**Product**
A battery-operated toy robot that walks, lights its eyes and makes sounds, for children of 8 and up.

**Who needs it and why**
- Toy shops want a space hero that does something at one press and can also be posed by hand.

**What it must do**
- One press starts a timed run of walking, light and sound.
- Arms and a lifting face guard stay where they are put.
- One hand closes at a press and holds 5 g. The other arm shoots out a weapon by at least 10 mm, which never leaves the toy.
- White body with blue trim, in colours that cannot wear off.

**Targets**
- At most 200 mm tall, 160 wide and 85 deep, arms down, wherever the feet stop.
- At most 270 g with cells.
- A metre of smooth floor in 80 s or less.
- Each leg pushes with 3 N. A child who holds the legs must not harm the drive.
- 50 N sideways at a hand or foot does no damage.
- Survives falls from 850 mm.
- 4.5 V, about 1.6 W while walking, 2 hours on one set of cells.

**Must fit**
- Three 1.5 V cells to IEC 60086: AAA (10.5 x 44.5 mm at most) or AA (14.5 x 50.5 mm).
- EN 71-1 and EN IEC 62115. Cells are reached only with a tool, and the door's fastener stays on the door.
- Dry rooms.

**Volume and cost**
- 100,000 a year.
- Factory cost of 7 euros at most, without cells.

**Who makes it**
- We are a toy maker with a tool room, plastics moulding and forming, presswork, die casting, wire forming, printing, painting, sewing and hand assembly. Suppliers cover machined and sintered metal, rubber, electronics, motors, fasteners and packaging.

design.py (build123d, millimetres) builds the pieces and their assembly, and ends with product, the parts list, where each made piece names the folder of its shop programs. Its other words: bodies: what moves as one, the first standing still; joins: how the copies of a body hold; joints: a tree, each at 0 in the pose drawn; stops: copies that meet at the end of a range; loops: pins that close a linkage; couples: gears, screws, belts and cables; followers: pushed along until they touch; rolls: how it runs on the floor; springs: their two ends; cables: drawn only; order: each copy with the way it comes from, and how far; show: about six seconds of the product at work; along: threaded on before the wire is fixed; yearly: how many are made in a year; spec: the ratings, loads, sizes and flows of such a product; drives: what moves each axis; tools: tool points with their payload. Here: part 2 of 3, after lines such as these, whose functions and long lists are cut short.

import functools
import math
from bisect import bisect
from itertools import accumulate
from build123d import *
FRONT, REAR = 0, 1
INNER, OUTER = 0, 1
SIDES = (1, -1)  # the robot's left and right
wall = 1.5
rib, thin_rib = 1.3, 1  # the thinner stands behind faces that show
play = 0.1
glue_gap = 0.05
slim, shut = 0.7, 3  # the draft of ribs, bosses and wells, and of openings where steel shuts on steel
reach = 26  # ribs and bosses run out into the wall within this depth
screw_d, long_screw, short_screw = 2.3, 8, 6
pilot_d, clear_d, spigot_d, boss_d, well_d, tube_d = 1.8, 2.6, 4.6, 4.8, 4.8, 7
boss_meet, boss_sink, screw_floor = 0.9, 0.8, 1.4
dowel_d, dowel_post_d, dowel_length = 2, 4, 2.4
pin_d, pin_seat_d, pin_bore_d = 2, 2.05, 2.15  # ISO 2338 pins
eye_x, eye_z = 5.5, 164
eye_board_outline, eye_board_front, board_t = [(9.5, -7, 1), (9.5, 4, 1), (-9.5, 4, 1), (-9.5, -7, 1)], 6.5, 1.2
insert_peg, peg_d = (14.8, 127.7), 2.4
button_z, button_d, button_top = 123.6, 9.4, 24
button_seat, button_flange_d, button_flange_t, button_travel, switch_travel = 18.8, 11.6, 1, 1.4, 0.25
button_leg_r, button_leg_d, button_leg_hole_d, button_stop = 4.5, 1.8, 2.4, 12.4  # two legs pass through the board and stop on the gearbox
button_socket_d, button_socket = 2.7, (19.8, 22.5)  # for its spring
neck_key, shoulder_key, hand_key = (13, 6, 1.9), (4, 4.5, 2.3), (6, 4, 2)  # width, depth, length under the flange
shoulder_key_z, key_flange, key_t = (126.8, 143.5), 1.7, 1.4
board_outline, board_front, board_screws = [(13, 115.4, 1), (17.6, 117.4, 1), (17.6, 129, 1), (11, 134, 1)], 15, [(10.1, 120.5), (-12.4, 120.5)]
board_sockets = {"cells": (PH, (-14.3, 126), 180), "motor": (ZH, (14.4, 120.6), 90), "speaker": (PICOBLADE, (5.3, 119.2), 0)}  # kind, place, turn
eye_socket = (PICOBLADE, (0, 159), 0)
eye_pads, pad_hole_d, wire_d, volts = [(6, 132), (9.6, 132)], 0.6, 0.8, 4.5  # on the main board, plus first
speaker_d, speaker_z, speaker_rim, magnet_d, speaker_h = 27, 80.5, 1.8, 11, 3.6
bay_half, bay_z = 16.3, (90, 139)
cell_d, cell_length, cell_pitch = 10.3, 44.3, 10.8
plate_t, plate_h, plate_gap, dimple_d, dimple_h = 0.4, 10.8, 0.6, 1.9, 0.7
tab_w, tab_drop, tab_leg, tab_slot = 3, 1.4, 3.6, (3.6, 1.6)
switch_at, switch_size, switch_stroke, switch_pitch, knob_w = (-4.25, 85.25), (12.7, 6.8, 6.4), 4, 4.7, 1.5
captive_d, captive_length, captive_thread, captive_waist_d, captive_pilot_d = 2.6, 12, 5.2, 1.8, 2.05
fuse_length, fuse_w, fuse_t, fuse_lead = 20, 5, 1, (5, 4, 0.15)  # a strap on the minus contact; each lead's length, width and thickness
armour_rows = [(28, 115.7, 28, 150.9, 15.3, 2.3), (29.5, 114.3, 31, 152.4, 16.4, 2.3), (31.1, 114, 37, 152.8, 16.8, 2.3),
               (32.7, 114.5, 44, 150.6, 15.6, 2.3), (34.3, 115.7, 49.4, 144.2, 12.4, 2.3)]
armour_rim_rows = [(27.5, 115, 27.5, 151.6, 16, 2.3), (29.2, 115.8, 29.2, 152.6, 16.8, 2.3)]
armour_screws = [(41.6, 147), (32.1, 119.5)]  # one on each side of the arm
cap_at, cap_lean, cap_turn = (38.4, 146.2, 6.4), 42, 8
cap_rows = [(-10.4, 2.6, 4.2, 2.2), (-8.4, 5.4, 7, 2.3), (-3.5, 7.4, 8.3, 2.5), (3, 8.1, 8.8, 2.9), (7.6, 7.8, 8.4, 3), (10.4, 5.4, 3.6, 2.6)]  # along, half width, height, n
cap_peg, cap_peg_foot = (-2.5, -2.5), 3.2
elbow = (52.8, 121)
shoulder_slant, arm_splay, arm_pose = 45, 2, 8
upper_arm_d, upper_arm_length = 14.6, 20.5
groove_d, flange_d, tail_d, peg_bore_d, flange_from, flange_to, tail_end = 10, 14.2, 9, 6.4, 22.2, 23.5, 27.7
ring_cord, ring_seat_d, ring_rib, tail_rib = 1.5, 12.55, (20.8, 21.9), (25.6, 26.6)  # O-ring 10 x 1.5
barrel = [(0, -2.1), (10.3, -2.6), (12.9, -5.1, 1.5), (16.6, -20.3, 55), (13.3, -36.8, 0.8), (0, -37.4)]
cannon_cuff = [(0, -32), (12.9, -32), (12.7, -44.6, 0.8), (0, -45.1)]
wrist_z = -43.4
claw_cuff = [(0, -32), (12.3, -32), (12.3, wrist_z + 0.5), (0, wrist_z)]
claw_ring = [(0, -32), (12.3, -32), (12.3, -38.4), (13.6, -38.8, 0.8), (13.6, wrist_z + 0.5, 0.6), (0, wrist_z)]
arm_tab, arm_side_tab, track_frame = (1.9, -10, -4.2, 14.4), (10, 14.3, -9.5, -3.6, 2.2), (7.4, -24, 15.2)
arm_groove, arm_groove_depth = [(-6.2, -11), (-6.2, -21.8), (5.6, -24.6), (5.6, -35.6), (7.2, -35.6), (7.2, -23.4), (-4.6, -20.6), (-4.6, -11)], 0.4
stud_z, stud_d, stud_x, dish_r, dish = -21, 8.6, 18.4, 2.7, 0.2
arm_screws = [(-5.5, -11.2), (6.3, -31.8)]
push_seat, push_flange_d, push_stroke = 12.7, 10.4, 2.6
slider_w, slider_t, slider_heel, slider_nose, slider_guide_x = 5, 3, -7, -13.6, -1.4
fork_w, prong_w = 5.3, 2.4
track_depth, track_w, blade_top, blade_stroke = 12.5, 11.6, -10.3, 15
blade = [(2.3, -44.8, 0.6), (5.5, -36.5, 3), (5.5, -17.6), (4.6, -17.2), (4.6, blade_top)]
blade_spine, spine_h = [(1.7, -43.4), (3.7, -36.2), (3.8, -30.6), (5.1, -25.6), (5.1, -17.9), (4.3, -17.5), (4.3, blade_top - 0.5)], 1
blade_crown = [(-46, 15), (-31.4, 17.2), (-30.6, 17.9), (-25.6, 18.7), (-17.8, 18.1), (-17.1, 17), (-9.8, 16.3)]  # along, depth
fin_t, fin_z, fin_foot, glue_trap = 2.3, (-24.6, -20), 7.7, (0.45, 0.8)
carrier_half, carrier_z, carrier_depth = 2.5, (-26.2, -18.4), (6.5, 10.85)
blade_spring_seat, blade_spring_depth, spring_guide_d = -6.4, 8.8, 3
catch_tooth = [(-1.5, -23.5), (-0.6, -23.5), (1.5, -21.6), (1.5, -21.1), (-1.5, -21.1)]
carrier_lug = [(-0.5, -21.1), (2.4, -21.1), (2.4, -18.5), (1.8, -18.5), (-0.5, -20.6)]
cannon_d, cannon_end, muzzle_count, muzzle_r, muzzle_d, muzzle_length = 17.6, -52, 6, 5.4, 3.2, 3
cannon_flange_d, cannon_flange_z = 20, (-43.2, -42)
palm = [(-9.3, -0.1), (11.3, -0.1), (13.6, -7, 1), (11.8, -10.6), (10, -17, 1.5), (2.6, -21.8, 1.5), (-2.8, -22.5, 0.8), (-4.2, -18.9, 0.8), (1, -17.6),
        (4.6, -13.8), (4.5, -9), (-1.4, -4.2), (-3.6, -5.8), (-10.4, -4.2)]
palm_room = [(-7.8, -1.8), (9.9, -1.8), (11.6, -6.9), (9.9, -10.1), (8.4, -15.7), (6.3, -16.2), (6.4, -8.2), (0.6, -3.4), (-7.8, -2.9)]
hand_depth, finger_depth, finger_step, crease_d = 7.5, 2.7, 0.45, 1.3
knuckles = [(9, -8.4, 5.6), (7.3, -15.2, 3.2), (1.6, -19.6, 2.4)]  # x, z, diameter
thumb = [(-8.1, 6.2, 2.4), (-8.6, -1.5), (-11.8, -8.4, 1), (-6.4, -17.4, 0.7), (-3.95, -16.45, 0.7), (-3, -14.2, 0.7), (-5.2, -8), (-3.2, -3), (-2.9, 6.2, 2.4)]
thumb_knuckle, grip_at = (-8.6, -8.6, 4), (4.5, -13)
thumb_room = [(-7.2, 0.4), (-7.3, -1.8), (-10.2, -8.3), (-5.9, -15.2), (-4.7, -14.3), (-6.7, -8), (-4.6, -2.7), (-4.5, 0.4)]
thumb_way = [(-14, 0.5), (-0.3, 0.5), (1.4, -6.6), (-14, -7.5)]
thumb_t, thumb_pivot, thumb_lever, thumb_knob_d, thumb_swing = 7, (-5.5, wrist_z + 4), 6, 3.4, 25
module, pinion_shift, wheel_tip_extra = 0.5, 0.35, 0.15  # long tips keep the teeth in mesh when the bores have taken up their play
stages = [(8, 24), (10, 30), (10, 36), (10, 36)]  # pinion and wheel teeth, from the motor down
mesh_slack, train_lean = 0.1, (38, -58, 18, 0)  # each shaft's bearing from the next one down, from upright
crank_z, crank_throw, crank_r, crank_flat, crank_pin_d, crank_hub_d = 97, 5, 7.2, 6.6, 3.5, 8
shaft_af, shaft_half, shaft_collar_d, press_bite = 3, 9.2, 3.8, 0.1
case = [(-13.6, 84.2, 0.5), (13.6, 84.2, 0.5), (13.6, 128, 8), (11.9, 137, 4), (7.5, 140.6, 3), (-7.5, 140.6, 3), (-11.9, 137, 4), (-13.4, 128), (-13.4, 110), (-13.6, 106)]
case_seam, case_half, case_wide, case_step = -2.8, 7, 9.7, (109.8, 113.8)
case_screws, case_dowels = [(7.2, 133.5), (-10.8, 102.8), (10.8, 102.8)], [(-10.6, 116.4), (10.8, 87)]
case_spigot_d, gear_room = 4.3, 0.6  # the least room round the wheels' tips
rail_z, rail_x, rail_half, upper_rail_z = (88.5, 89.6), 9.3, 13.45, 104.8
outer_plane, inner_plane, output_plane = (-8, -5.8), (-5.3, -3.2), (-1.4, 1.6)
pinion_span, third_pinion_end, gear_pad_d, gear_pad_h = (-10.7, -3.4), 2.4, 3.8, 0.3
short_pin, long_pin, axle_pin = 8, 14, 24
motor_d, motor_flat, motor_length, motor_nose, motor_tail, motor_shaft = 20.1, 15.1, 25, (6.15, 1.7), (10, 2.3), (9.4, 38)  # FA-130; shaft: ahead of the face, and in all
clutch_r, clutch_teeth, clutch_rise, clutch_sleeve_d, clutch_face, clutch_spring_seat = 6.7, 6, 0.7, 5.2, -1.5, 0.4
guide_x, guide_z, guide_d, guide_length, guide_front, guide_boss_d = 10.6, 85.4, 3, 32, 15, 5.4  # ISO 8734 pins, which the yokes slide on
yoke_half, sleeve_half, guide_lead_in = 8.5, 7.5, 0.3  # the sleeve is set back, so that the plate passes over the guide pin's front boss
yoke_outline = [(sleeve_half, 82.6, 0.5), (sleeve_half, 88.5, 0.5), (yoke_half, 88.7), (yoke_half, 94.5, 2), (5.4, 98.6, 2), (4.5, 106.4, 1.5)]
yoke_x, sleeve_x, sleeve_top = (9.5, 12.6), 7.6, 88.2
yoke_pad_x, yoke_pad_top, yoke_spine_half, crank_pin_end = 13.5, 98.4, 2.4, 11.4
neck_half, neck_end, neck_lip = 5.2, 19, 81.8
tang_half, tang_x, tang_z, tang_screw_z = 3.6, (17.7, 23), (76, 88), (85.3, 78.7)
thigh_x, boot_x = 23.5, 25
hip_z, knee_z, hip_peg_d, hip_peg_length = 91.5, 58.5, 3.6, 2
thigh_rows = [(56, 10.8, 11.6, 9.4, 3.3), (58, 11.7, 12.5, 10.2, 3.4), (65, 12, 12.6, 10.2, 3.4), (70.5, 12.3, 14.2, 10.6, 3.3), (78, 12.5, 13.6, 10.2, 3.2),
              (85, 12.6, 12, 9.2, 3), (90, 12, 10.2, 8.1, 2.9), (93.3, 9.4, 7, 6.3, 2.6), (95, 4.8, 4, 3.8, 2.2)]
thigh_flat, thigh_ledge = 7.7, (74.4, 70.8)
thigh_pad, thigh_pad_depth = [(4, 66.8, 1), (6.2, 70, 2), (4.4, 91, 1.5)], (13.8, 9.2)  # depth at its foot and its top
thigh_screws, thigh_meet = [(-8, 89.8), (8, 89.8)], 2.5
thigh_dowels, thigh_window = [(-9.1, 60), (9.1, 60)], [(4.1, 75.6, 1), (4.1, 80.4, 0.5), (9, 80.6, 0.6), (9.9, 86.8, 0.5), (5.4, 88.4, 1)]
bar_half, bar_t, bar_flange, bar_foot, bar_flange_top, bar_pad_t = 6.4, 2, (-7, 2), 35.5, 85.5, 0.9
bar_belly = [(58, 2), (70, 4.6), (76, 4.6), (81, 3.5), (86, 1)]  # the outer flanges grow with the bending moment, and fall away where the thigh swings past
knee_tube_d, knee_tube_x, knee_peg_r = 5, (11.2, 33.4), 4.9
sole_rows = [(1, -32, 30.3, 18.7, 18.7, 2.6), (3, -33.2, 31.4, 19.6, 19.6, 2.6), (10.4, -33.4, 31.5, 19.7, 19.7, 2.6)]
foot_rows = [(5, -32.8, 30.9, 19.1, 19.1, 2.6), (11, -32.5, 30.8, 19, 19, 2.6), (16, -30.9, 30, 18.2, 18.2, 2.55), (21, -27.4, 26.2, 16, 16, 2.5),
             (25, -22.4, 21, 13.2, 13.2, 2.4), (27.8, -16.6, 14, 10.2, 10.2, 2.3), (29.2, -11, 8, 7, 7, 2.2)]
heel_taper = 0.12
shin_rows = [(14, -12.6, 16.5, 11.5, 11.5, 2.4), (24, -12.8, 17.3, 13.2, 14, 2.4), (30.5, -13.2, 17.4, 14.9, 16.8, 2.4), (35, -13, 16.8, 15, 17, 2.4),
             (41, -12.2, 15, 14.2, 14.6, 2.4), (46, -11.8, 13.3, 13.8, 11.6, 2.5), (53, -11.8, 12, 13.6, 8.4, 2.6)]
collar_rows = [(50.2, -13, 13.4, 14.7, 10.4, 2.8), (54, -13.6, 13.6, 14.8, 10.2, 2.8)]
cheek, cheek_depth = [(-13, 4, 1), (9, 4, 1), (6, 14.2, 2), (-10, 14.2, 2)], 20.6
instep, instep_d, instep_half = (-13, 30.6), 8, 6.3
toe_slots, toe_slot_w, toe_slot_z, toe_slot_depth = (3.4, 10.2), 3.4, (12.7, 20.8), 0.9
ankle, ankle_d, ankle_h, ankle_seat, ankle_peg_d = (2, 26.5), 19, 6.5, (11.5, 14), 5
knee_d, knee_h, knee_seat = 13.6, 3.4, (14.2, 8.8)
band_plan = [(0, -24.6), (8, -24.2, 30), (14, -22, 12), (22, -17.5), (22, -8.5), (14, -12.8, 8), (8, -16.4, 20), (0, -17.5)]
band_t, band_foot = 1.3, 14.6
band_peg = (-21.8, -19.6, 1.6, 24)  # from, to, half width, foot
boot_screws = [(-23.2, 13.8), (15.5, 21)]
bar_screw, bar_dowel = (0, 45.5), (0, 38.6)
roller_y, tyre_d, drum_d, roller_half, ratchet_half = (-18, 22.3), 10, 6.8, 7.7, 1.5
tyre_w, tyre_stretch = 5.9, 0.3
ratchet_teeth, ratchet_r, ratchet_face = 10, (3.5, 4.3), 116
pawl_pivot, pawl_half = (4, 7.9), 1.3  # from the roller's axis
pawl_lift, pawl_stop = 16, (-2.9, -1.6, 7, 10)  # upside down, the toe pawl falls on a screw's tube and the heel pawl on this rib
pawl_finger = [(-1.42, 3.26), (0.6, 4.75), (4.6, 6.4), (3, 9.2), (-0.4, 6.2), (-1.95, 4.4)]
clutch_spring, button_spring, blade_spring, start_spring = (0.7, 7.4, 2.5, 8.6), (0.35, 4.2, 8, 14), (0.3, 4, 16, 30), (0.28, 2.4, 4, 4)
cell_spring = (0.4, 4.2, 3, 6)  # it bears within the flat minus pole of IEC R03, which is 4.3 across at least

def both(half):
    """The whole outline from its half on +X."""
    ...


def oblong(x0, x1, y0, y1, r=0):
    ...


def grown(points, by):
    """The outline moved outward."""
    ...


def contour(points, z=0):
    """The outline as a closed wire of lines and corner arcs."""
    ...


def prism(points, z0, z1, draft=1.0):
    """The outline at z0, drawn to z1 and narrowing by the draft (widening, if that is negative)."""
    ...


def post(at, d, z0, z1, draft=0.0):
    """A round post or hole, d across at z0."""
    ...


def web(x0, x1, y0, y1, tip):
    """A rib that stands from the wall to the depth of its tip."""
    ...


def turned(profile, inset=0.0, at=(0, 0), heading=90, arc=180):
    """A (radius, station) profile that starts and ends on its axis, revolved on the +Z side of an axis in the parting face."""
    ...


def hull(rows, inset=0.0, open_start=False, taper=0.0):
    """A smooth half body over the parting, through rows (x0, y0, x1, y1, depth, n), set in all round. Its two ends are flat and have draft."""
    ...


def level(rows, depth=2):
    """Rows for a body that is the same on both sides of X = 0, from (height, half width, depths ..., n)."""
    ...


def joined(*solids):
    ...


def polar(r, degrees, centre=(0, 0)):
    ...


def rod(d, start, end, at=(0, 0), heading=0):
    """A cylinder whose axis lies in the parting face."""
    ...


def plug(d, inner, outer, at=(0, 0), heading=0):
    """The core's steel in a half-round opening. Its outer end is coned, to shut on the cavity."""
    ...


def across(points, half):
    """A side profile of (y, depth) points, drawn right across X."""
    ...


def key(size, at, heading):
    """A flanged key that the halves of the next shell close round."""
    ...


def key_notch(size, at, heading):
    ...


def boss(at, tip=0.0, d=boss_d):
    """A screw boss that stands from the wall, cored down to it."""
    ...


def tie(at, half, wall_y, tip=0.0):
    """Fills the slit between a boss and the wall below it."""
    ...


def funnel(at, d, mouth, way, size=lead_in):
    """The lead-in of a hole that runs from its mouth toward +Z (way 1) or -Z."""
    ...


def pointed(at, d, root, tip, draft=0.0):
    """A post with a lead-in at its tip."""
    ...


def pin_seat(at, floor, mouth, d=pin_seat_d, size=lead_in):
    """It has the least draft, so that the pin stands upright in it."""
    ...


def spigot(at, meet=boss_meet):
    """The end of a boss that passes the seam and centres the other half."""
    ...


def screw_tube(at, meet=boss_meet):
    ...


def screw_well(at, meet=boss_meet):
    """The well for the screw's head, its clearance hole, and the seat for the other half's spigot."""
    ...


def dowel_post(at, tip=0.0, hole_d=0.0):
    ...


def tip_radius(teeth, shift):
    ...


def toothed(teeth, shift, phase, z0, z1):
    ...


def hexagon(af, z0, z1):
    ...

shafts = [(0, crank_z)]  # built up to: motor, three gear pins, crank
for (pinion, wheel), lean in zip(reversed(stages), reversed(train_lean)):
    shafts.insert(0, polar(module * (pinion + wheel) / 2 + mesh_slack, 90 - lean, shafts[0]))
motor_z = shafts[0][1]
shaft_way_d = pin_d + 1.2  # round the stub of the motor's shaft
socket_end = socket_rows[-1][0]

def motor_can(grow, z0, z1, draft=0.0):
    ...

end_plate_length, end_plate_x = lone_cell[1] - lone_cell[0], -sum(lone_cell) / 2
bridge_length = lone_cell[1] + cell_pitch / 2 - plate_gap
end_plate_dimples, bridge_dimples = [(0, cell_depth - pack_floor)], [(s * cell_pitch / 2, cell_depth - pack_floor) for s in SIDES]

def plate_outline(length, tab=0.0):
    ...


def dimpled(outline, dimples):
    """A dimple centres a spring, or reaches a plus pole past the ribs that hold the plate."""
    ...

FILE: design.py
def contact_plate(length, dimples):
    """Its tab goes through the bay's floor and is bent over behind it."""
    under = -tab_drop - plate_t
    with BuildPart() as plate:
        add(dimpled(plate_outline(length), dimples))
        add(across([(0, 0), (under, 0, 2 * plate_t), (under, tab_leg), (-tab_drop, tab_leg), (-tab_drop, plate_t, plate_t), (0, plate_t)], tab_w / 2))
    return plate.part


def make_contact_bridge():
    return contact_plate(bridge_length, bridge_dimples)


def make_contact_end():
    return contact_plate(end_plate_length, end_plate_dimples)


# ---------------------------------------------------------------- shoulders

shoulder_heading = 180 - shoulder_slant
arm_heading = shoulder_heading - arm_splay
cap_place = Pos(*cap_at) * Rot(Y=cap_turn) * Rot(X=-cap_lean)


@functools.cache
def armour_form(inset=0.0):
    form = hull(armour_rows, inset)
    return form if inset else form + hull(armour_rim_rows)


def armour_notches():
    """The slanted wall bears the upper arm itself; the inner wall takes the torso's keys and clears the motor's shaft."""
    return [plug(upper_arm_d + 3 * play, upper_arm_length - 1.2, 9, elbow, shoulder_heading), plug(shaft_way_d, socket_end + 3, socket_end - 0.3, (0, motor_z)),
            *(key_notch(shoulder_key, (socket_end, z), 0) for z in shoulder_key_z)]


def armour_shell(half):
    """Two ribs square to the shoulder axis: one stands in the peg's groove and squeezes the friction ring there, the other bears the peg's tail."""
    along = Pos(*elbow) * Rot(Z=shoulder_heading)
    seats = [along * web(*ring_rib, -8.2, 8, -0.1), along * web(*tail_rib, -8.8, 8, -0.1)]
    bores = [rod(d, a - 0.5, b + 0.5, elbow, shoulder_heading) for d, (a, b) in ((ring_seat_d, ring_rib), (tail_d + 2 * play, tail_rib))]
    if half == FRONT:  # fills the slit between the lower boss and the inner wall
        x, z = armour_screws[1]
        seats.append(web(socket_end, x - 1.4, z - 1.5, z + 1.5, 0))
    with BuildPart() as armour:
        add(armour_form())
        add(armour_form(wall).cut(*seats, *(screw_tube(at) if half == REAR else boss(at) for at in armour_screws)), mode=Mode.SUBTRACT)
        add([*bores, *armour_notches()], mode=Mode.SUBTRACT)
        if half == REAR:
            add([screw_well(at) for at in armour_screws], mode=Mode.SUBTRACT)
            mirror(about=Plane.XY, mode=Mode.REPLACE)
        else:
            add([spigot(at) for at in armour_screws])
            x, z, _ = (cap_place * Pos(*cap_peg, cap_peg_foot)).position
            add(prism(oblong(x - 1.4, x + 1.7, z - 1.1, z + 3.2, 1.2), 6, reach, 0), mode=Mode.SUBTRACT)  # takes the cap's peg
    return armour.part


@functools.cache
def make_armour_front_left():
    return armour_shell(FRONT)


@functools.cache
def make_armour_rear_left():
    return armour_shell(REAR)


def make_armour_front_right():
    return mirror(make_armour_front_left(), Plane.YZ)


def make_armour_rear_right():
    return mirror(make_armour_rear_left(), Plane.YZ)


def cap_form(inset=0.0):
    return hull(level(cap_rows), inset)


def cap_bed(grow):
    """Both halves of the armour, as the cap sees them."""
    bed = hull(armour_rows, -grow)
    return [cap_place.inverse() * part for part in (bed, bed.mirror(Plane.XY))]


@functools.cache
def make_shoulder_cap_left():
    with BuildPart() as cap:
        add(cap_form())
        add([cap_form(rib)], mode=Mode.SUBTRACT)
        for bed in cap_bed(glue_gap):
            add(bed, mode=Mode.SUBTRACT)
        add(post(cap_peg, peg_d, cap_peg_foot, 12) & cap_form(rib / 2))
    return cap.part


def make_shoulder_cap_right():
    return mirror(make_shoulder_cap_left(), Plane.YZ)


# ---------------------------------------------------------------- arms

thumb_knob = polar(thumb_lever, 90 - thumb_swing / 2, thumb_pivot)
hand_key_at = (5, wrist_z)


@functools.cache
def arm_form(cannon, half, inset=0.0):
    r = upper_arm_d / 2
    upper = [(0, -r), (r, 0.3 - r, r - 0.6), (r, upper_arm_length - 0.2, 0.5), (0, upper_arm_length)]
    stud = [(0, 10), (stud_d / 2, 10), (stud_d / 2 - 0.2, stud_x - 0.05, 0.6), *[(dish_r + 0.3, stud_x), (dish_r, stud_x - dish)] * (not inset), (0, stud_x - 0.05)]
    cuff = cannon_cuff if cannon else claw_cuff if inset else claw_ring
    form = joined(turned(barrel, inset), turned(cuff, inset), turned(upper, inset, heading=arm_heading), turned(stud, inset, (0, stud_z), 180))
    if not inset:
        x0, x1, z0, z1, depth = arm_side_tab
        form = joined(form, prism(oblong(-arm_tab[0], *arm_tab[:3]), 9, arm_tab[3], 3), *(prism(oblong(s * x0, s * x1, z0, z1, 0.6), 0, depth, 3) for s in SIDES))
    if not cannon and half == FRONT and not inset:
        form -= prism(arm_groove, 8, reach, -1) - turned(barrel, arm_groove_depth)
    if cannon and half == FRONT:
        if not inset:
            form += prism(oblong(-track_frame[0], track_frame[0], track_frame[1], blade_top + 1.8, 1), 10, track_frame[2], 3)
        form -= prism(oblong(-track_w / 2 - inset, track_w / 2 + inset, -50, blade_top + 0.4 + inset), track_depth - inset, reach, -1)
    return form


def arm_peg():
    return turned([(0, upper_arm_length - 1), (groove_d / 2, upper_arm_length - 1), (groove_d / 2, flange_from, 0.3), (flange_d / 2, flange_from + 0.08), (flange_d / 2, flange_to - 0.13),
                   (tail_d / 2, flange_to, 0.5), (tail_d / 2, tail_end - 0.1, 0.4), (0, tail_end)], heading=arm_heading)


def arm_peg_room(grow=0.0):
    return turned([(0, 10), (peg_bore_d / 2 + grow, 10), (peg_bore_d / 2 + grow, tail_end - wall - 0.1 + grow), (0, tail_end - wall + grow)], heading=arm_heading)


def arm_notches(cannon):
    button = plug(stud_d + 3 * play, push_seat - 1, 16.5, (0, stud_z))
    if cannon:
        return [button, plug(cannon_d + 2 * play, cannon_flange_z[0] + 0.5, -44.8, heading=90)]
    return [button, key_notch(hand_key, hand_key_at, 90), prism(oblong(-9.5, 0, wrist_z - 0.5, wrist_z + 2.8), -1, thumb_t / 2 + 0.3, shut)]


def slider_guide(x):
    way = prism(oblong(x - 2, x + 4, stud_z - slider_w / 2 - play, stud_z + slider_w / 2 + play), -1, slider_t / 2 + play, 0)
    return web(x, x + rib, stud_z - 5.5, stud_z + 5.5, -0.1) - way


def arm_shell(cannon, half):
    channel, flange_top = carrier_half + 0.3, cannon_flange_z[1] + play
    inside = [slider_guide(push_seat - 1 - push_stroke - rib), web(push_seat + 0.06, 17, stud_z - 5.8, stud_z + 5.8, -0.1)]
    inside += [screw_tube(at) if half == REAR else boss(at) for at in arm_screws]
    if not cannon:
        inside += [slider_guide(slider_guide_x), dowel_post(thumb_pivot, thumb_t / 2 + 0.15), tie(thumb_pivot, 1.3, wrist_z, thumb_t / 2 + 0.3)]
    elif half == FRONT:  # the channel for the blade's carrier and spring
        inside += [web(s * channel, s * (channel + 1.2), flange_top, blade_spring_seat + rib, 4.8) for s in SIDES]
        inside.append(web(-channel - 0.5, channel + 0.5, blade_spring_seat + 0.05, blade_spring_seat + rib, 5.2))
    else:  # one rib closes that channel, and another keys the cannon
        inside += [web(-2.3, -1.1, flange_top, blade_spring_seat, -0.1), web(-0.6, 0.6, -44.5, flange_top + 1, cannon_d / 2 + 0.3)]
    with BuildPart() as arm:
        add([arm_form(cannon, half), arm_peg()])
        add(arm_form(cannon, half, wall).cut(*inside), mode=Mode.SUBTRACT)
        add([arm_peg_room(), *arm_notches(cannon)], mode=Mode.SUBTRACT)
        if not cannon:
            add(pin_seat(thumb_pivot, long_pin / 2 + play, thumb_t / 2 + 0.15), mode=Mode.SUBTRACT)
        if half == FRONT:
            add([spigot(at) for at in arm_screws])
            if cannon:
                add(prism(oblong(-fin_t / 2 - 0.15, fin_t / 2 + 0.15, fin_z[0] - blade_stroke, fin_z[1] + 0.3), 10, 14, 0), mode=Mode.SUBTRACT)
        else:
            add([screw_well(at) for at in arm_screws], mode=Mode.SUBTRACT)
            if cannon:
                add(prism(oblong(-2.3, -1.1, flange_top, blade_spring_seat), 0, 0.3 - carrier_depth[0], slim))
                add(prism(oblong(-3, 0, stud_z - slider_w / 2 - play, stud_z + slider_w / 2 + play), slider_t / 2 + play, -8, -slim), mode=Mode.SUBTRACT)
            mirror(about=Plane.XY, mode=Mode.REPLACE)
        if cannon:
            mirror(about=Plane.YZ, mode=Mode.REPLACE)
    return arm.part


def make_claw_arm_front():
    return arm_shell(False, FRONT)


def make_claw_arm_rear():
    return arm_shell(False, REAR)


def make_cannon_arm_front():
    return arm_shell(True, FRONT)


def make_cannon_arm_rear():
    return arm_shell(True, REAR)


def make_arm_button():
    with BuildPart() as button:
        with BuildSketch(Plane.XZ):
            add(Face(contour([(0, push_seat - 1), (push_flange_d / 2, push_seat - 1), (push_flange_d / 2, push_seat), (stud_d / 2, push_seat), (stud_d / 2 - 0.08, stud_x, 0.6),
                              (dish_r + 0.3, stud_x), (dish_r, stud_x - dish), (0, stud_x - dish)])))
        revolve(axis=Axis.Z)
        add(prism(oblong(-slider_t / 2 - play, slider_t / 2 + play, -slider_w / 2 - play, slider_w / 2 + play), push_seat - 1, stud_x - wall, slim), mode=Mode.SUBTRACT)
    return button.part


def slider_bar():
    """From the button's floor to the nose that the return spring sits on."""
    edge = [(slider_nose, 0.8), (slider_nose + 0.6, 1.1), (slider_heel, 1.1), (slider_heel, slider_w / 2), (stud_x - wall, slider_w / 2)]
    bar = prism([(x, stud_z - y) for x, y in edge] + [(x, stud_z + y) for x, y in reversed(edge)], -slider_t / 2, slider_t / 2, 0)
    return bar.cut(*(prism(oblong(slider_nose - 1, slider_heel, stud_z - 2, stud_z + 2), s * 1.1, s * 3, 0) for s in SIDES))


def make_claw_slider():
    (x, z), gap = thumb_knob, thumb_knob_d / 2 + play
    fork = [(slider_heel, stud_z), (slider_heel, z + 5.5), (x - gap - prong_w, z + 4), (x - gap - prong_w, z - 1.3, 0.4), (x - gap, z - 1.3, 0.4), (x - gap, z + 2.3, 0.5), (x + gap, z + 2.3, 0.5),
            (x + gap, z - 1.3, 0.4), (x + gap + prong_w, z - 1.3, 0.4), (x + gap + prong_w, z + 4), (slider_heel + fork_w, z + 5.5), (slider_heel + fork_w, stud_z)]
    with BuildPart() as slider:
        add([slider_bar(), prism(fork, -slider_t / 2, slider_t / 2, 0)])
    return slider.part


def make_blade_catch():
    with BuildPart() as catch:
        add([slider_bar(), prism(catch_tooth, slider_t / 2, 4.4, 0)])
        mirror(about=Plane.YZ, mode=Mode.REPLACE)
    return catch.part


def make_blade_carrier():
    """The blade's fin is cemented in its socket, whose wide mouth takes the surplus and keeps it off the track."""
    fin = oblong(-fin_t / 2, fin_t / 2, *fin_z)
    with BuildPart() as carrier:
        add([prism(oblong(-carrier_half, carrier_half, *carrier_z), blade_spring_depth, depth, slim) for depth in carrier_depth])
        add(Pos(Z=blade_spring_depth) * rod(spring_guide_d, carrier_z[1] - 0.5, blade_spring_seat - 0.4, heading=90))
        chamfer(carrier.edges().sort_by(Axis.Y)[-1], 0.5)
        add(prism(carrier_lug, carrier_depth[0] + 0.1, slider_t / 2 + 0.5, slim))
        add([prism(grown(fin, glue_gap), fin_foot, carrier_depth[1], 0), prism(grown(fin, glue_trap[0]), carrier_depth[1] - glue_trap[1], carrier_depth[1], 0)], mode=Mode.SUBTRACT)
        mirror(about=Plane.YZ, mode=Mode.REPLACE)
    return carrier.part


def under_crown(by):
    return across([(z, depth - by) for z, depth in blade_crown] + [(blade_crown[-1][0], 10), (blade_crown[0][0], 10)], 10)


def make_blade():
    with BuildPart() as piece:
        add(prism(both(blade), track_depth + play, 20, 4) & under_crown(spine_h))
        add(prism(both(blade_spine), track_depth + 0.5, 20, 8) & under_crown(0))
        add(prism(grown(both(blade), -rib), track_depth + play, 20, 4) & under_crown(spine_h + 1.1), mode=Mode.SUBTRACT)
        add(prism(grown(oblong(-fin_t / 2, fin_t / 2, *fin_z), -0.02), fin_foot, 17, -slim))
    return piece.part


def make_cannon():
    """Drawn along the forearm, its muzzles toward -Z."""
    r, (under, top) = cannon_d / 2, cannon_flange_z
    with BuildPart() as cannon:
        with BuildSketch(Plane.XZ):
            add(Face(contour([(0, cannon_end), (r - 0.1, cannon_end, 0.8), (r, under), (cannon_flange_d / 2, under), (cannon_flange_d / 2, top), (r - wall, top),
                              (r - wall - 0.15, cannon_end + wall, 0.5), (0, cannon_end + wall)])))
        revolve(axis=Axis.Z)
        for at in [(0, 0), *(polar(muzzle_r, 360 * k / muzzle_count) for k in range(muzzle_count))]:
            add(post(at, muzzle_d, cannon_end, cannon_end - muzzle_length, 1) - post(at, 1.2, cannon_end - 1, cannon_end - 9))
        add(prism(oblong(-0.7, 0.7, r + 0.1, r + 3), under - 1, top, 0), mode=Mode.SUBTRACT)
    return cannon.part


def claw_way():
    return prism(grown(thumb_way, 0.15), -1, thumb_t / 2 + 0.25, shut)


def claw_room(grow=0.0):
    return prism(grown(palm_room, grow), -1, hand_depth - rib + grow, 1)


@functools.cache
def make_claw_front():
    """The middle finger stands out of the other two, and all are creased inside their joints."""
    with BuildPart() as claw:
        add([prism(palm, 0, finger_depth, 2), prism(grown(palm, -finger_step), 0, hand_depth, 1.5), key(hand_key, (hand_key_at[0], 0), 90)])
        add([post((x, z), d, hand_depth, hand_depth + 0.7, 20) for x, z, d in knuckles])
        add([claw_room(), claw_way(), *(post(at, crease_d, 0, hand_depth + 1, -1.5) for at in palm[8:10])], mode=Mode.SUBTRACT)
    return claw.part


def make_claw_rear():
    return mirror(make_claw_front(), Plane.XY)


def make_claw_thumb():
    pivot, knob, back = (thumb_pivot[0], thumb_pivot[1] - wrist_z), (thumb_knob[0], thumb_knob[1] - wrist_z), -thumb_t / 2
    with BuildPart() as jaw:
        add([prism(thumb, back, -back, 1.5), post(thumb_knuckle[:2], thumb_knuckle[2], -back, 0.6 - back, 20)])
        add([Pos(*pivot) * Rot(Z=-thumb_swing / 2) * prism(oblong(-1.3, 1.3, 1, thumb_lever), back, slider_t / 2 - 0.3, slim), post(knob, thumb_knob_d, back, slider_t / 2, slim)])
        add([prism(thumb_room, back, -back - wall, 1), post(pivot, pin_d + 2 * play, back, -back)], mode=Mode.SUBTRACT)
    return jaw.part


# ---------------------------------------------------------------- gearbox

def case_form(wide, inset=0.0):
    """The half on the motor's side is a plate with a tray below; the other is a tray that deepens toward the top."""
    deep = (-case_wide if wide else case_half) - case_seam
    tray = prism(grown(case, -inset), 0, abs(deep) - inset, slim)
    if wide:
        return tray - prism(oblong(-20, 20, 70, case_step[0] + inset), case_half + case_seam - inset, 20, 0)
    return tray - prism(oblong(-20, 20, case_step[1] - inset, 150), rib - inset, 20, -slim)


def case_outside(level_of):
    """On a side wall at that depth: the rail that the torso's ribs hold down, and the one that a yoke's top runs on."""
    top = level_of + rail_x - case_half
    return [prism(oblong(-rail_half, rail_half, *rail_z), level_of - 0.5, top, 0), prism(oblong(-8.5, 8.5, upper_rail_z, upper_rail_z + rib), level_of - 0.5, top, 0)]


def motor_cup_room():
    """Four crush ribs grip the can; the torso then stops its tail."""
    ribs = [Rot(Z=turn) * prism([(r + 0.5, -0.9), (r - 0.04, -0.25), (r - 0.04, 0.25), (r + 0.5, 0.9)], wall, wall + 4, 0)
            for turn, r in ((0, motor_d / 2), (90, motor_flat / 2), (180, motor_d / 2), (270, motor_flat / 2))]
    return motor_can(play, wall, 12, -slim).cut(*ribs)

def make_gearbox_motor_half():
    side, cup, fars = case_half - case_seam, Pos(*shafts[0]), (case_wide, case_half, case_half)
    can = oblong(-motor_d / 2, motor_d / 2, -motor_flat / 2, motor_flat / 2, 5)
    wheel_way = post(shafts[4], 2 * (tip_radius(stages[3][1], -pinion_shift) + gear_room), -1, 20, slim)
    pad = third_pinion_end + 2 * play - case_seam
    with BuildPart() as half:
        add([case_form(False), *case_outside(side), post(shafts[3], dowel_post_d, side - 0.5, side + 1.1), post(shafts[2], dowel_post_d, rib - 0.5, rib + 1)])
        add(cup * prism(grown(can, rib + 0.3), rib - 0.5, rib + 6, slim))
        stops = [(button_z + s * button_leg_r, t) for s, t in zip(SIDES, (2.4, rib))]  # for the chest button's legs
        add([prism(oblong(-button_stop, t - button_stop, z - 2, z + 2), rib - 0.5, 2.5 - case_seam, slim) for z, t in stops])
        add(cup * motor_cup_room(), mode=Mode.SUBTRACT)
        inside = [post(shafts[3], gear_pad_d, pad, 20, -slim), *(boss(at, d=spigot_d) - wheel_way for at in case_screws[1:]), dowel_post(case_dowels[1])]
        add(case_form(False, rib).cut(*inside), mode=Mode.SUBTRACT)
        add([pointed(at, case_spigot_d, 0, rib - case_seam - far, slim) for at, far in zip(case_screws, fars)])
        add([post(at, pilot_d, rib - case_seam - far, rib + 0.01, slim) for at, far in zip(case_screws, fars)], mode=Mode.SUBTRACT)
        add([post(shafts[1], gear_pad_d, 0.5, -gear_pad_h), *(pointed(at, dowel_d, 0.5, -dowel_length) for at in case_dowels)])
        holes = [post(shafts[0], motor_nose[0] + 2 * play, -1, 3), pin_seat(shafts[1], wall + 0.01, -gear_pad_h, size=0.3), pin_seat(shafts[2], rib, 0, size=0.3),
                 pin_seat(shafts[3], side + play, pad), post(shafts[4], crank_hub_d + 2 * play, 5, 15)]
        add(holes, mode=Mode.SUBTRACT)
    return half.part


def pinion_cap(grow=0.0):
    """The room under the cap that covers the motor's pinion and the end of its shaft."""
    return post(shafts[0], 2 * (tip_radius(stages[0][0], pinion_shift) + gear_room + grow), 1, case_seam - pinion_span[0] + 0.5 + grow, slim)


def make_gearbox_cover_half():
    side, wide = case_half + case_seam, case_wide + case_seam
    with BuildPart() as half:
        add([case_form(True), *case_outside(side), post(shafts[3], dowel_post_d, side - 0.5, side + 1.1), *(post(at, dowel_post_d, wide - 0.5, wide + 1) for at in shafts[1:3])])
        add([pinion_cap(1.1), *(post(at, case_spigot_d + 2, 0, side, slim) for at in case_screws[1:])])
        pads = [post(at, gear_pad_d, far - rib - gear_pad_h, far) for at, far in zip(shafts[2:4], (wide, side))]
        add(case_form(True, rib).cut(*pads, *(dowel_post(at, 0, dowel_d + play) for at in case_dowels)), mode=Mode.SUBTRACT)
        add([post(at, case_spigot_d + play, 0, far - rib) for at, far in zip(case_screws, (wide, side, side))], mode=Mode.SUBTRACT)
        seats = [(wide, wide - rib), (wide, wide - rib - gear_pad_h), (side + play, side - rib - gear_pad_h)]
        holes = [pinion_cap(), *(pin_seat(at, *seat, size=0.3) for at, seat in zip(shafts[1:4], seats)),
                 post(shafts[4], crank_hub_d + 2 * play, 0, 12), *(post(at, clear_d, 0, 12) for at in case_screws)]
        add(holes, mode=Mode.SUBTRACT)
        mirror(about=Plane.XY, mode=Mode.REPLACE)
    return half.part


def pinion_teeth(stage, z0, z1):
    """A tooth points at the wheel that it drives."""
    return toothed(stages[stage][0], pinion_shift, 270 - train_lean[stage], z0, z1)


def wheel_teeth(stage, z0, z1):
    """A gap looks at the pinion that drives it."""
    return toothed(stages[stage][1], -pinion_shift, 90 - train_lean[stage] + 180 / stages[stage][1], z0, z1)


def make_motor_pinion():
    """It is pressed on until the anvil meets the end of the shaft."""
    bore = pin_d - press_bite
    with BuildPart() as gear:
        add(pinion_teeth(0, *pinion_span))
        add([post((0, 0), bore, *pinion_span), funnel((0, 0), bore, pinion_span[1], -1, 0.3)], mode=Mode.SUBTRACT)
    return gear.part


def compound_gear(stage, wheel, pinion):
    """Its flat back runs against a pad of the gearbox."""
    with BuildPart() as gear:
        add([wheel_teeth(stage, *wheel), pinion_teeth(stage + 1, *pinion)])
        add([post((0, 0), pin_bore_d, -10, 10), funnel((0, 0), pin_bore_d, min(*wheel, *pinion), 1, 0.3)], mode=Mode.SUBTRACT)
    return gear.part


def make_first_gear():
    return compound_gear(0, inner_plane, (rib - case_wide + 0.15, inner_plane[0]))


def make_second_gear():
    return compound_gear(1, outer_plane, (outer_plane[1], case_seam - 0.15))


def make_third_gear():
    return compound_gear(2, inner_plane, (inner_plane[1], third_pinion_end))


def clutch_ridges(grow):
    """Ridges with 45 degree flanks: under a stalled leg they lift the wheel against its spring and click over."""
    ridge = [(-clutch_rise - 0.45 - grow, clutch_face - 0.1), (clutch_rise + 0.45 + grow, clutch_face - 0.1), (0.35 + grow, clutch_face + clutch_rise), (-0.35 - grow, clutch_face + clutch_rise)]
    return [Rot(Z=360 * k / clutch_teeth) * (Plane.YZ * prism(ridge, 3.8 - 4 * grow, clutch_r - 0.3 + 4 * grow, 0)) for k in range(clutch_teeth)]


def make_output_gear():
    with BuildPart() as gear:
        add(wheel_teeth(3, *output_plane))
        add(post((0, 0), 2 * clutch_r + 0.6, clutch_face, output_plane[0] + 0.2))
        add([post((0, 0), 2 * clutch_r, clutch_spring_seat, 3), post((0, 0), clutch_sleeve_d + 0.12, -3, 3), *clutch_ridges(0.03)], mode=Mode.SUBTRACT)
    return gear.part


crank_hub_face = case_half - rib - play


def make_clutch_hub():
    with BuildPart() as hub:
        add([post((0, 0), 2 * clutch_r, clutch_face - rib, clutch_face), post((0, 0), clutch_sleeve_d, clutch_face, crank_hub_face - 0.2, slim), *clutch_ridges(0)])
        add([hexagon(shaft_af + play, -5, 7)], mode=Mode.SUBTRACT)
    return hub.part


def shaft_profile(d):
    r, end, collar, face, seat = d / 2, shaft_af / 2 - 0.3, shaft_collar_d / 2, crank_hub_face, clutch_face - rib
    return [(0, -shaft_half), (end, -shaft_half), (r, r - end - shaft_half), (r, -face), (collar, -face), (collar, seat), (r, seat), (r, shaft_half + end - r), (end, shaft_half), (0, shaft_half)]


shaft_corner_d = 2 * shaft_af / math.sqrt(3)
shaft_flats = [(clutch_face - rib, shaft_half), (-shaft_half, -crank_hub_face)]


def make_crank_shaft():
    """The hexagon drives the clutch hub and both cranks, and the collar takes the clutch spring's thrust."""
    with BuildPart() as shaft:
        with BuildSketch(Plane.XZ):
            add(Face(contour(shaft_profile(shaft_corner_d + 0.1))))
        revolve(axis=Axis.Z)
        add([post((0, 0), 6, *span) - hexagon(shaft_af, *span) for span in shaft_flats], mode=Mode.SUBTRACT)
    return shaft.part


def make_crank():
    """The two are held by their flats and pressed on flush with the shaft's ends; the hexagon keeps them half a turn apart."""
    face_of = yoke_x[0] - 0.3
    with BuildPart() as crank:
        add([post((0, 0), crank_hub_d, crank_hub_face, case_half + 0.2), post((0, 0), 2 * crank_r, case_half + 0.2, face_of), post((0, crank_throw), crank_pin_d, face_of, crank_pin_end)])
        chamfer(crank.edges().sort_by(Axis.Z)[-1], 0.3)
        add(prism(oblong(-5, 5, -9, -crank_flat), case_half, 12, 0), mode=Mode.SUBTRACT)
        add([hexagon(shaft_af - 0.8 * press_bite, 0, face_of), funnel((0, 0), shaft_af - press_bite, crank_hub_face, 1)], mode=Mode.SUBTRACT)
    return crank.part


def tang_room():
    """Under the yoke's neck, where the walls of pelvis and thigh stand."""
    return prism(oblong(-neck_half - 1.5, neck_half + 1.5, tang_z[0] - 2, yoke_outline[0][1]), yoke_x[1], tang_x[0], shut)


def guide_bore(s):
    """One half of the sleeve's bore, with its lead-in."""
    r, end = guide_d / 2 + 0.075, sleeve_half - 0.1
    return Pos(0, guide_z, guide_x) * Rot(Z=-90 * s) * turned([(0, 0), (r, 0), (r, end - guide_lead_in), (r + guide_lead_in, end), (r + guide_lead_in, 30), (0, 30)], arc=360)


def make_yoke():
    """The crank pin runs in its upright slot; its long sleeve slides on the guide pin, and its tang carries the leg bar. Glass-filled, for it bears 60 N sideways at the sole."""
    outline, slot = both(yoke_outline), crank_pin_d / 2 + play
    with BuildPart() as yoke:
        add([prism(outline, yoke_x[1], sleeve_x, slim), prism(outline, yoke_x[1], yoke_pad_x, slim)])
        add(prism(oblong(-10, 10, sleeve_top, 110), yoke_x[0], 7, -slim), mode=Mode.SUBTRACT)
        add([prism(oblong(s * yoke_spine_half, s * 10, yoke_pad_top, 110, 1), yoke_x[1], 14, -shut) for s in SIDES], mode=Mode.SUBTRACT)
        neck = prism(oblong(-neck_half, neck_half, neck_lip, tang_z[1], 0.6), yoke_x[1], neck_end, slim)
        add((neck + prism(oblong(-tang_half, tang_half, tang_z[0], tang_z[1] - play, 0.8), yoke_x[1], tang_x[1], slim)) - tang_room())
        add(prism(oblong(-slot, slot, crank_z - crank_throw - slot - 0.3, crank_z + crank_throw + slot + 0.3, slot - 0.05), 9, crank_pin_end + 0.4, 0), mode=Mode.SUBTRACT)
        add([*(guide_bore(s) for s in SIDES), *(post((0, z), pilot_d, tang_x[1], end, slim) for z, end in zip(tang_screw_z, (yoke_pad_x + 1, tang_x[0] - 0.5)))], mode=Mode.SUBTRACT)
        middle = sum(tang_screw_z) / 2
        add(prism(oblong(-2.2, 2.2, middle - 0.7, middle + 0.7, 0.6), tang_x[1], neck_end, slim), mode=Mode.SUBTRACT)  # cores the tang out
    return yoke.part


# ---------------------------------------------------------------- legs

axle_z, bar_meet = tyre_d / 2, bar_t + boss_sink


def make_leg_bar():
    """A channel from the boot's screw up to the yoke's tang, which lies between its inner flanges. Its cross tube is the knee's pivot. Z = 0 is the boot's seam."""
    seat, channel, foot = tang_z[0] - play, tang_half + play, bar_foot + 2
    belly = across([(bar_foot, -3), (bar_foot, bar_flange[OUTER]), *bar_belly, (bar_belly[-1][0], -3)], 10)
    neck_room = prism(oblong(-10, 10, neck_lip - 0.3, 90), neck_end + 0.3 - boot_x, -10, -slim)
    with BuildPart() as bar:
        add(prism(oblong(-bar_half, bar_half, bar_foot, tang_z[1], 2), -bar_t, 0, slim))
        for s in SIDES:
            flange = oblong(s * channel, s * bar_half, foot, bar_flange_top)
            add([prism(flange, -bar_t, bar_flange[INNER], slim) - neck_room, prism(flange, -bar_t, 6, slim) & belly])
        add(prism(oblong(-channel - 0.5, channel + 0.5, seat - wall, seat), -bar_t, bar_flange[INNER], slim))
        add(prism(oblong(-channel - 0.5, channel + 0.5, tang_z[0], bar_flange_top - 0.2), 0, bar_pad_t, slim) + post((0, tang_screw_z[0]), 4.8, 0, bar_pad_t, slim))
        add([pointed((0, knee_z), knee_tube_d, -bar_t, x - boot_x, slim) for x in knee_tube_x])
        add([post((0, knee_z), knee_tube_d - 2.6, -bar_t, x - boot_x, -slim) for x in knee_tube_x], mode=Mode.SUBTRACT)
        holes = [*((clear_d, (0, z)) for z in tang_screw_z), (spigot_d + play, bar_screw), (dowel_d + play, bar_dowel)]
        add([post(at, d, -15, 10) for d, at in holes], mode=Mode.SUBTRACT)
    return bar.part


@functools.cache
def thigh_form(half, inset=0.0):
    form = hull(level(thigh_rows, 2 + half), inset, open_start=True)
    if half == INNER:  # it steps back beside the pelvis
        return form - across(grown([(thigh_ledge[0], thigh_flat), (100, thigh_flat), (100, reach), (thigh_ledge[1], reach), (thigh_ledge[1], 14.5)], inset), 20)
    ramp = [(60, 0), (95, 0), (thigh_pad[-1][1], thigh_pad_depth[1]), (thigh_pad[1][1], thigh_pad_depth[0]), (60, thigh_pad_depth[0])]
    return form + (prism(grown(both(thigh_pad), -inset), 3, 15, 3) & across(grown(ramp, -inset), 20))


knee_pegs = [polar(knee_peg_r, 90 + 45 * s) for s in SIDES]


def knee_openings():
    """The leg bar's cross tube runs in the fork, and so leads the thigh; the two holes take the knee disc's pegs."""
    half = knee_tube_d / 2 + 0.1
    fork = prism(both([(half, thigh_rows[0][0] - 1), (half, knee_z + half + 0.2, half - 0.05)]), 5, 15, 0)
    return [fork, *(post((y, knee_z + z), dowel_d + glue_gap, 5, 15) for y, z in knee_pegs)]


def make_thigh_inner():
    with BuildPart() as thigh:
        add([thigh_form(INNER), pointed((0, hip_z), hip_peg_d, thigh_flat - 1, thigh_flat + hip_peg_length)])
        add(thigh_form(INNER, wall).cut(*(boss(at) for at in thigh_screws), *(dowel_post(at, 0, dowel_d + play) for at in thigh_dowels)), mode=Mode.SUBTRACT)
        add([spigot(at, thigh_meet) for at in thigh_screws])
        add([prism(both(thigh_window), 4, 12, 0), *knee_openings()], mode=Mode.SUBTRACT)
        mirror(about=Plane.XY, mode=Mode.REPLACE)
    return thigh.part


def make_thigh_outer():
    with BuildPart() as thigh:
        add(thigh_form(OUTER))
        add(thigh_form(OUTER, wall).cut(*(screw_tube(at, thigh_meet) for at in thigh_screws), *(dowel_post(at) for at in thigh_dowels)), mode=Mode.SUBTRACT)
        add([pointed(at, dowel_d, 0.5, -dowel_length) for at in thigh_dowels])
        add([*(screw_well(at, thigh_meet) for at in thigh_screws), *(post(at, spigot_d + 0.3, -1, thigh_meet - boss_sink) for at in thigh_screws), *knee_openings()], mode=Mode.SUBTRACT)
    return thigh.part


def disc_cap(d, h, slope):
    """A hollow cap with a sloping rim and a dished face."""
    r, top = d / 2, d / 2 - slope
    return Face(contour([(0, h - 0.5), (top - 2, h - 0.5), (top - 1.4, h), (top, h, 0.4), (r - 0.05, h - slope * 1.2), (r, 0), (r - rib, 0), (r - rib - 0.08, h - slope * 1.2 - 0.5),
                         (top - 0.8, h - rib - 0.5), (0, h - rib - 0.5)]))


def make_knee_disc():
    """It is cemented to one half of the thigh, and comes off with it."""
    with BuildPart() as disc:
        with BuildSketch(Plane.XZ):
            add(disc_cap(knee_d, knee_h, 1))
        revolve(axis=Axis.Z)
        add([pointed(at, dowel_d, 2, -2) for at in knee_pegs])
    return disc.part


def make_ankle_disc():
    with BuildPart() as disc:
        with BuildSketch(Plane.XZ):
            add(disc_cap(ankle_d, ankle_h, 1.8))
        revolve(axis=Axis.Z)
        add(post((0, 0), ankle_peg_d, -2, ankle_h - rib, -slim) - post((0, 0), ankle_peg_d - 2.4, -2, ankle_h - rib - 0.5, slim))
    return disc.part


def boot_part(rows, half, inset=0.0, taper=0.0):
    return hull([(r[1], r[0], r[2], r[0], r[3 + half], r[5]) for r in rows], inset, taper=taper)


@functools.cache
def foot_form(inset=0.0):
    return boot_part(foot_rows, INNER, inset, heel_taper)


@functools.cache
def boot_form(half, inset=0.0):
    form = joined(foot_form(inset), boot_part(sole_rows, half, inset, heel_taper), boot_part(shin_rows, half, inset))
    if not inset:
        lug = post(instep, instep_d, 0, instep_half, 2)
        form = joined(form, boot_part(collar_rows, half), lug.chamfer(1, None, lug.edges().sort_by(Axis.Z)[-1:]), prism(cheek, 16, cheek_depth, 4))
    else:
        form += post(instep, instep_d - 2 * inset, 0, instep_half - inset, 2)
    return form.cut(post(ankle, ankle_d + 0.4 + 2 * inset, ankle_seat[half] - inset, reach, -1),
                    post((0, knee_z), knee_d + 0.6 + 2 * inset, knee_seat[half] - 0.2 - inset, reach, -1))


def boot_notches(half):
    """Openings on the seam: for the leg bar, the toe band's peg and the two rollers."""
    top = collar_rows[-1][0]
    return [prism(oblong(-bar_half - 0.45, bar_half + 0.45, top - 3.2, top + 0.6), -1, abs(bar_flange[half]) + play, shut),
            prism(oblong(band_peg[0] - glue_gap, band_peg[1] + glue_gap, band_peg[3] - 1.5, 28), -1, band_peg[2] + glue_gap, 0),
            *(prism(oblong(y - 5.6, y + 5.6, 0.4, 3.4), -1, roller_half + 0.2, shut) for y in roller_y)]


def boot_shell(half):
    pawl_pins = [(y + pawl_pivot[0], axle_z + pawl_pivot[1]) for y in roller_y]
    inside = [prism([(y - 2, 1), (y + 2, 1), (y + 2, axle_z + 2.1, 1.9), (y - 2, axle_z + 2.1, 1.9)], roller_half + 0.2, reach, -slim) for y in roller_y]
    inside += [dowel_post(at, pawl_half + 0.15) for at in pawl_pins]
    inside.append(Pos(roller_y[1], axle_z) * web(*pawl_stop, -0.1))
    inside.append(web(-40, -20, toe_slot_z[0] - 1, toe_slot_z[1] + 1, -0.1) - foot_form(wall + toe_slot_depth / 2))  # thicker behind the toe slots
    if half == INNER:
        inside += [*(screw_tube(at) for at in boot_screws), screw_tube(bar_screw, bar_meet), dowel_post(bar_dowel, bar_t, dowel_d + play)]
    else:
        inside += [*(boss(at) for at in boot_screws), boss(bar_screw, 0, boss_d + 1.2), dowel_post(bar_dowel)]
    with BuildPart() as boot:
        add(boot_form(half))
        add([prism(oblong(-40, -20, *toe_slot_z), x - toe_slot_w / 2, x + toe_slot_w / 2, 0) - foot_form(toe_slot_depth) for x in toe_slots], mode=Mode.SUBTRACT)
        add(boot_form(half, wall).cut(*inside), mode=Mode.SUBTRACT)
        seats = [*(pin_seat((y, axle_z), axle_pin / 2 + play, roller_half + 0.2) for y in roller_y), *(pin_seat(at, long_pin / 2 + play, pawl_half + 0.15) for at in pawl_pins)]
        add([*seats, post(ankle, ankle_peg_d + 0.15, 8, reach), *boot_notches(half)], mode=Mode.SUBTRACT)
        if half == INNER:
            add([*(screw_well(at) for at in boot_screws), screw_well(bar_screw, bar_meet)], mode=Mode.SUBTRACT)
        else:
            add([*(spigot(at) for at in boot_screws), spigot(bar_screw, bar_meet), pointed(bar_dowel, dowel_d, 0.5, -bar_t - dowel_length)])
    return boot.part


@functools.cache
def make_boot_outer_left():
    return boot_shell(OUTER)


@functools.cache
def make_boot_inner_right():
    return boot_shell(INNER)


def make_boot_outer_right():
    return mirror(make_boot_outer_left(), Plane.XY)


def make_boot_inner_left():
    return mirror(make_boot_inner_right(), Plane.XY)


def whole_foot(inset):
    """Both halves of the foot, upright."""
    half = Plane.YZ * foot_form(inset)
    return half + half.mirror(Plane.YZ)


def make_toe_band():
    y0, y1, half, foot = band_peg
    with BuildPart() as band:
        add(prism(both(band_plan), band_foot, 40, 0) & whole_foot(-glue_gap - band_t))
        add(whole_foot(-glue_gap), mode=Mode.SUBTRACT)
        add(prism(oblong(-half, half, y0, y1), foot, 40, 0) & whole_foot(-band_t / 2))
    return band.part


def make_roller():
    """A ratchet between two drums for the tyres."""
    step = 360 / ratchet_teeth
    teeth = [polar(r, ratchet_face + k * step + land) for k in range(ratchet_teeth) for r, land in ((ratchet_r[0], 0), (ratchet_r[1], 0), (ratchet_r[1], 4))]
    with BuildPart() as roller:
        add(prism(teeth, ratchet_half, -ratchet_half, slim))
        add([pointed((0, 0), drum_d, s * ratchet_half, s * roller_half, slim) for s in SIDES])
        add([post((0, 0), pin_d + play, ratchet_half, s * roller_half, -slim) for s in SIDES], mode=Mode.SUBTRACT)
        add([funnel((0, 0), pin_d + 0.25, s * roller_half, -s, 0.3) for s in SIDES], mode=Mode.SUBTRACT)
    return roller.part


def make_tyre():
    with BuildPart() as tyre:
        with BuildSketch():
            Circle(tyre_d / 2)
            Circle((drum_d - tyre_stretch) / 2, mode=Mode.SUBTRACT)
        extrude(amount=tyre_w)
    return tyre.part


def make_pawl():
    """Its own weight keeps it in the ratchet."""
    with BuildPart() as pawl:
        with BuildSketch():
            Polygon(*pawl_finger, align=None)
            with Locations(pawl_pivot):
                Circle(dowel_post_d / 2 + 0.1)
                Circle(pin_bore_d / 2, mode=Mode.SUBTRACT)
        extrude(amount=pawl_half, both=True)
        add([funnel(pawl_pivot, pin_bore_d, s * pawl_half, -s, 0.3) for s in SIDES], mode=Mode.SUBTRACT)
    return pawl.part


# ---------------------------------------------------------------- boards and springs

led_pitch, led_lead, lead_hole_d = 2.54, 0.5, 0.9
clutch_spring_fitted = crank_hub_face - clutch_spring_seat
button_spring_seat = wall + play - stud_x
button_spring_fitted = slider_heel - button_spring_seat
blade_spring_fitted = blade_spring_seat - carrier_z[1]
start_spring_fitted = button_socket[1] - button_seat
cell_spring_fitted = bay_z[1] - bay_z[0] - 2 * plate_t - dimple_h - cell_length


def socket_pins(kind, at, turn):
    """Plus first."""
    return [polar(s * kind[0] / 2, turn, at) for s in SIDES]


def make_main_board():
    """The push switch stands on +Z, toward the chest button, and the sockets on the back; the origin lies under the button."""
    with BuildPart() as board:
        with BuildSketch():
            add(Face(contour([(x, z - button_z, r) for x, z, r in both(board_outline)])))
            with Locations(*((x, z - button_z) for x, z in board_screws)):
                Circle(clear_d / 2, mode=Mode.SUBTRACT)
            with GridLocations(0, 2 * button_leg_r, 1, 2):
                Circle(button_leg_hole_d / 2, mode=Mode.SUBTRACT)
            for d, pair in [(pad_hole_d, eye_pads), *((socket[0][-1], socket_pins(*socket)) for socket in board_sockets.values())]:
                with Locations(*((x, z - button_z) for x, z in pair)):
                    Circle(d / 2, mode=Mode.SUBTRACT)
        extrude(amount=board_t)
    return board.part


def make_eye_board():
    with BuildPart() as board:
        with BuildSketch():
            add(Face(contour(eye_board_outline)))
            Circle(clear_d / 2, mode=Mode.SUBTRACT)
            with GridLocations(2 * eye_x, led_pitch, 2, 2):
                Circle(lead_hole_d / 2, mode=Mode.SUBTRACT)
            with Locations(*((x, z - eye_z) for x, z in socket_pins(*eye_socket))):
                Circle(eye_socket[0][-1] / 2, mode=Mode.SUBTRACT)
        extrude(amount=board_t)
    return board.part


def coil(spring, fitted):
    with BuildPart() as tube:
        with BuildSketch():
            Circle(spring[1] / 2)
            Circle(spring[1] / 2 - spring[0], mode=Mode.SUBTRACT)
        extrude(amount=fitted)
    return tube.part


def make_clutch_spring():
    return coil(clutch_spring, clutch_spring_fitted)


def make_button_spring():
    return coil(button_spring, button_spring_fitted)


def make_blade_spring():
    return coil(blade_spring, blade_spring_fitted)


def make_start_spring():
    return coil(start_spring, start_spring_fitted)


def make_cell_spring():
    return coil(cell_spring, cell_spring_fitted)


# ---------------------------------------------------------------- bought parts

def of_revolution(profile):
    with BuildPart() as part:
        with BuildSketch(Plane.XZ):
            add(Face(contour(profile)))
        revolve(axis=Axis.Z)
    return part.part


def make_screw(length):
    r = screw_d / 2
    return of_revolution([(0, -length), (0.25, -length), (r, 0.8 * screw_d - length), (r, 0), (2.2, 0), (2.2, 1.1), (1.45, 1.9), (0, 1.9)])


def make_captive_screw():
    r, waist, start = captive_d / 2, captive_waist_d / 2, captive_thread - captive_length
    return of_revolution([(0, -captive_length), (waist, -captive_length), (r, 0.6 - captive_length), (r, start), (waist, start), (waist, 0), (2.5, 0), (2.5, 1.1), (1.7, 1.9), (0, 1.9)])


def make_pin(length, d=pin_d):
    r, bevel = d / 2, d / 10
    return of_revolution([(0, 0), (r - bevel, 0), (r, bevel), (r, length - bevel), (r - bevel, length), (0, length)])


def make_cell():
    r = cell_d / 2
    return of_revolution([(0, 0), (r - 0.4, 0), (r, 0.5), (r, 42.6), (r - 0.4, 43.1), (1.85, 43.1), (1.85, cell_length), (0, cell_length)])


def make_o_ring(bore, cord):
    with BuildPart() as ring:
        Torus((bore + cord) / 2, cord / 2)
    return ring.part


motor_tag_y = 7.5


def make_motor():
    """The shaft leaves toward -Z; the brush tags stand on the end cap."""
    with BuildPart() as motor:
        add([motor_can(0, 0, motor_length), post((0, 0), motor_nose[0], 0, -motor_nose[1]), post((0, 0), motor_tail[0], motor_length, motor_length + motor_tail[1])])
        add([prism(oblong(s * motor_tag_y - 0.2, s * motor_tag_y + 0.2, -1, 1), motor_length, motor_length + 1.4, 0) for s in SIDES])
        add(post((0, 0), pin_d + 0.06, -2, motor_shaft[1]), mode=Mode.SUBTRACT)
    return motor.part


def make_motor_shaft():
    ahead, length = motor_shaft
    with BuildPart() as shaft:
        add(Pos(Z=-ahead) * make_pin(length))
    return shaft.part


def make_fuse():
    """Its leads lie on Z = 0, and it runs from the origin toward -Y."""
    length, width, t = fuse_lead
    with BuildPart() as fuse:
        add(prism(oblong(-width / 2, width / 2, -fuse_length, 0), 0, t, 0))
        add(prism(oblong(-fuse_w / 2, fuse_w / 2, length - fuse_length, -length), (t - fuse_t) / 2, (t + fuse_t) / 2, 0))
    return fuse.part


def plug_body(kind):
    """What goes into the socket, with the rib that lets it in one way only."""
    _, length, y0, y1, height, *_ = kind
    return prism(oblong(0.5 - length / 2, length / 2 - 0.5, y0 + 0.5, y1 - 0.5), 1.2, height, 0) + prism(oblong(-0.4, 0.4, 0, y1), 2, height, 0)


def make_socket(kind):
    pitch, length, y0, y1, height, _, hole = kind
    with BuildPart() as socket:
        add(prism(oblong(-length / 2, length / 2, y0, y1), 0, height, 0))
        add(plug_body(kind), mode=Mode.SUBTRACT)
        add([post((s * pitch / 2, 0), 0.7 * hole, -board_t - 1, height - 1) for s in SIDES])
    return socket.part


def make_plug(kind):
    pitch, length, y0, y1, height, top, hole = kind
    with BuildPart() as housing:
        add([plug_body(kind), prism(oblong(-length / 2, length / 2, y0, y1), height, top, 0)])
        add([post((s * pitch / 2, 0), 0.7 * hole, 0, height - 0.8) for s in SIDES], mode=Mode.SUBTRACT)
    return housing.part


def make_speaker():
    r = speaker_d / 2
    return of_revolution([(0, 0.8), (r - 1.5, 0.3), (r - 1.5, 0), (r, 0), (r, speaker_rim), (magnet_d / 2, speaker_rim), (magnet_d / 2, speaker_h), (0, speaker_h)])


def make_eye_led():
    with BuildPart() as led:
        add(of_revolution([(0, 0), (1.9, 0), (1.9, 1), (1.5, 1), (1.5, 5.2, 1.45), (0, 5.2)]))
        with BuildSketch():
            with GridLocations(0, led_pitch, 1, 2):
                Rectangle(led_lead, led_lead)
        extrude(amount=-board_t - 1)
    return led.part


tact_w, tact_h, plunger_d = 4.5, 3, 2.5
plunger_foot = tact_h - 0.7


def make_push_switch():
    with BuildPart() as switch:
        Box(tact_w, tact_w, tact_h, align=(Align.CENTER, Align.CENTER, Align.MIN))
        add(post((0, 0), plunger_d + 0.1, plunger_foot - switch_travel, tact_h), mode=Mode.SUBTRACT)
    return switch.part


def make_push_switch_plunger():
    with BuildPart() as plunger:
        add(post((0, 0), plunger_d, plunger_foot, button_seat - board_front))
    return plunger.part


def make_slide_switch():
    """Its face lies on Z = 0, the three tags below."""
    length, width, height = switch_size
    way = (switch_stroke + knob_w) / 2
    with BuildPart() as switch:
        Box(length, width, height, align=(Align.CENTER, Align.CENTER, Align.MAX))
        add([prism(oblong(x - 0.3, x + 0.3, -0.15, 0.15), -height, -height - 3, 0) for x in (-switch_pitch, 0, switch_pitch)])
        add(prism(oblong(-way, way, -knob_w / 2 - 0.05, knob_w / 2 + 0.05), -2, 0, 0), mode=Mode.SUBTRACT)
    return switch.part


def make_slide_switch_knob():
    with BuildPart() as knob:
        add(prism(oblong(-knob_w / 2, knob_w / 2, -knob_w / 2, knob_w / 2), -1.95, 3.6, 0))
    return knob.part


# ---------------------------------------------------------------- where everything stands

FACING = Location(Plane.XZ)  # shells drawn from the front
SIDEWAYS = Location(Plane.YZ)  # pieces drawn from the side
DOWN = Rot(X=180)
elbows = {s: (s * elbow[0], 0, elbow[1]) for s in SIDES}
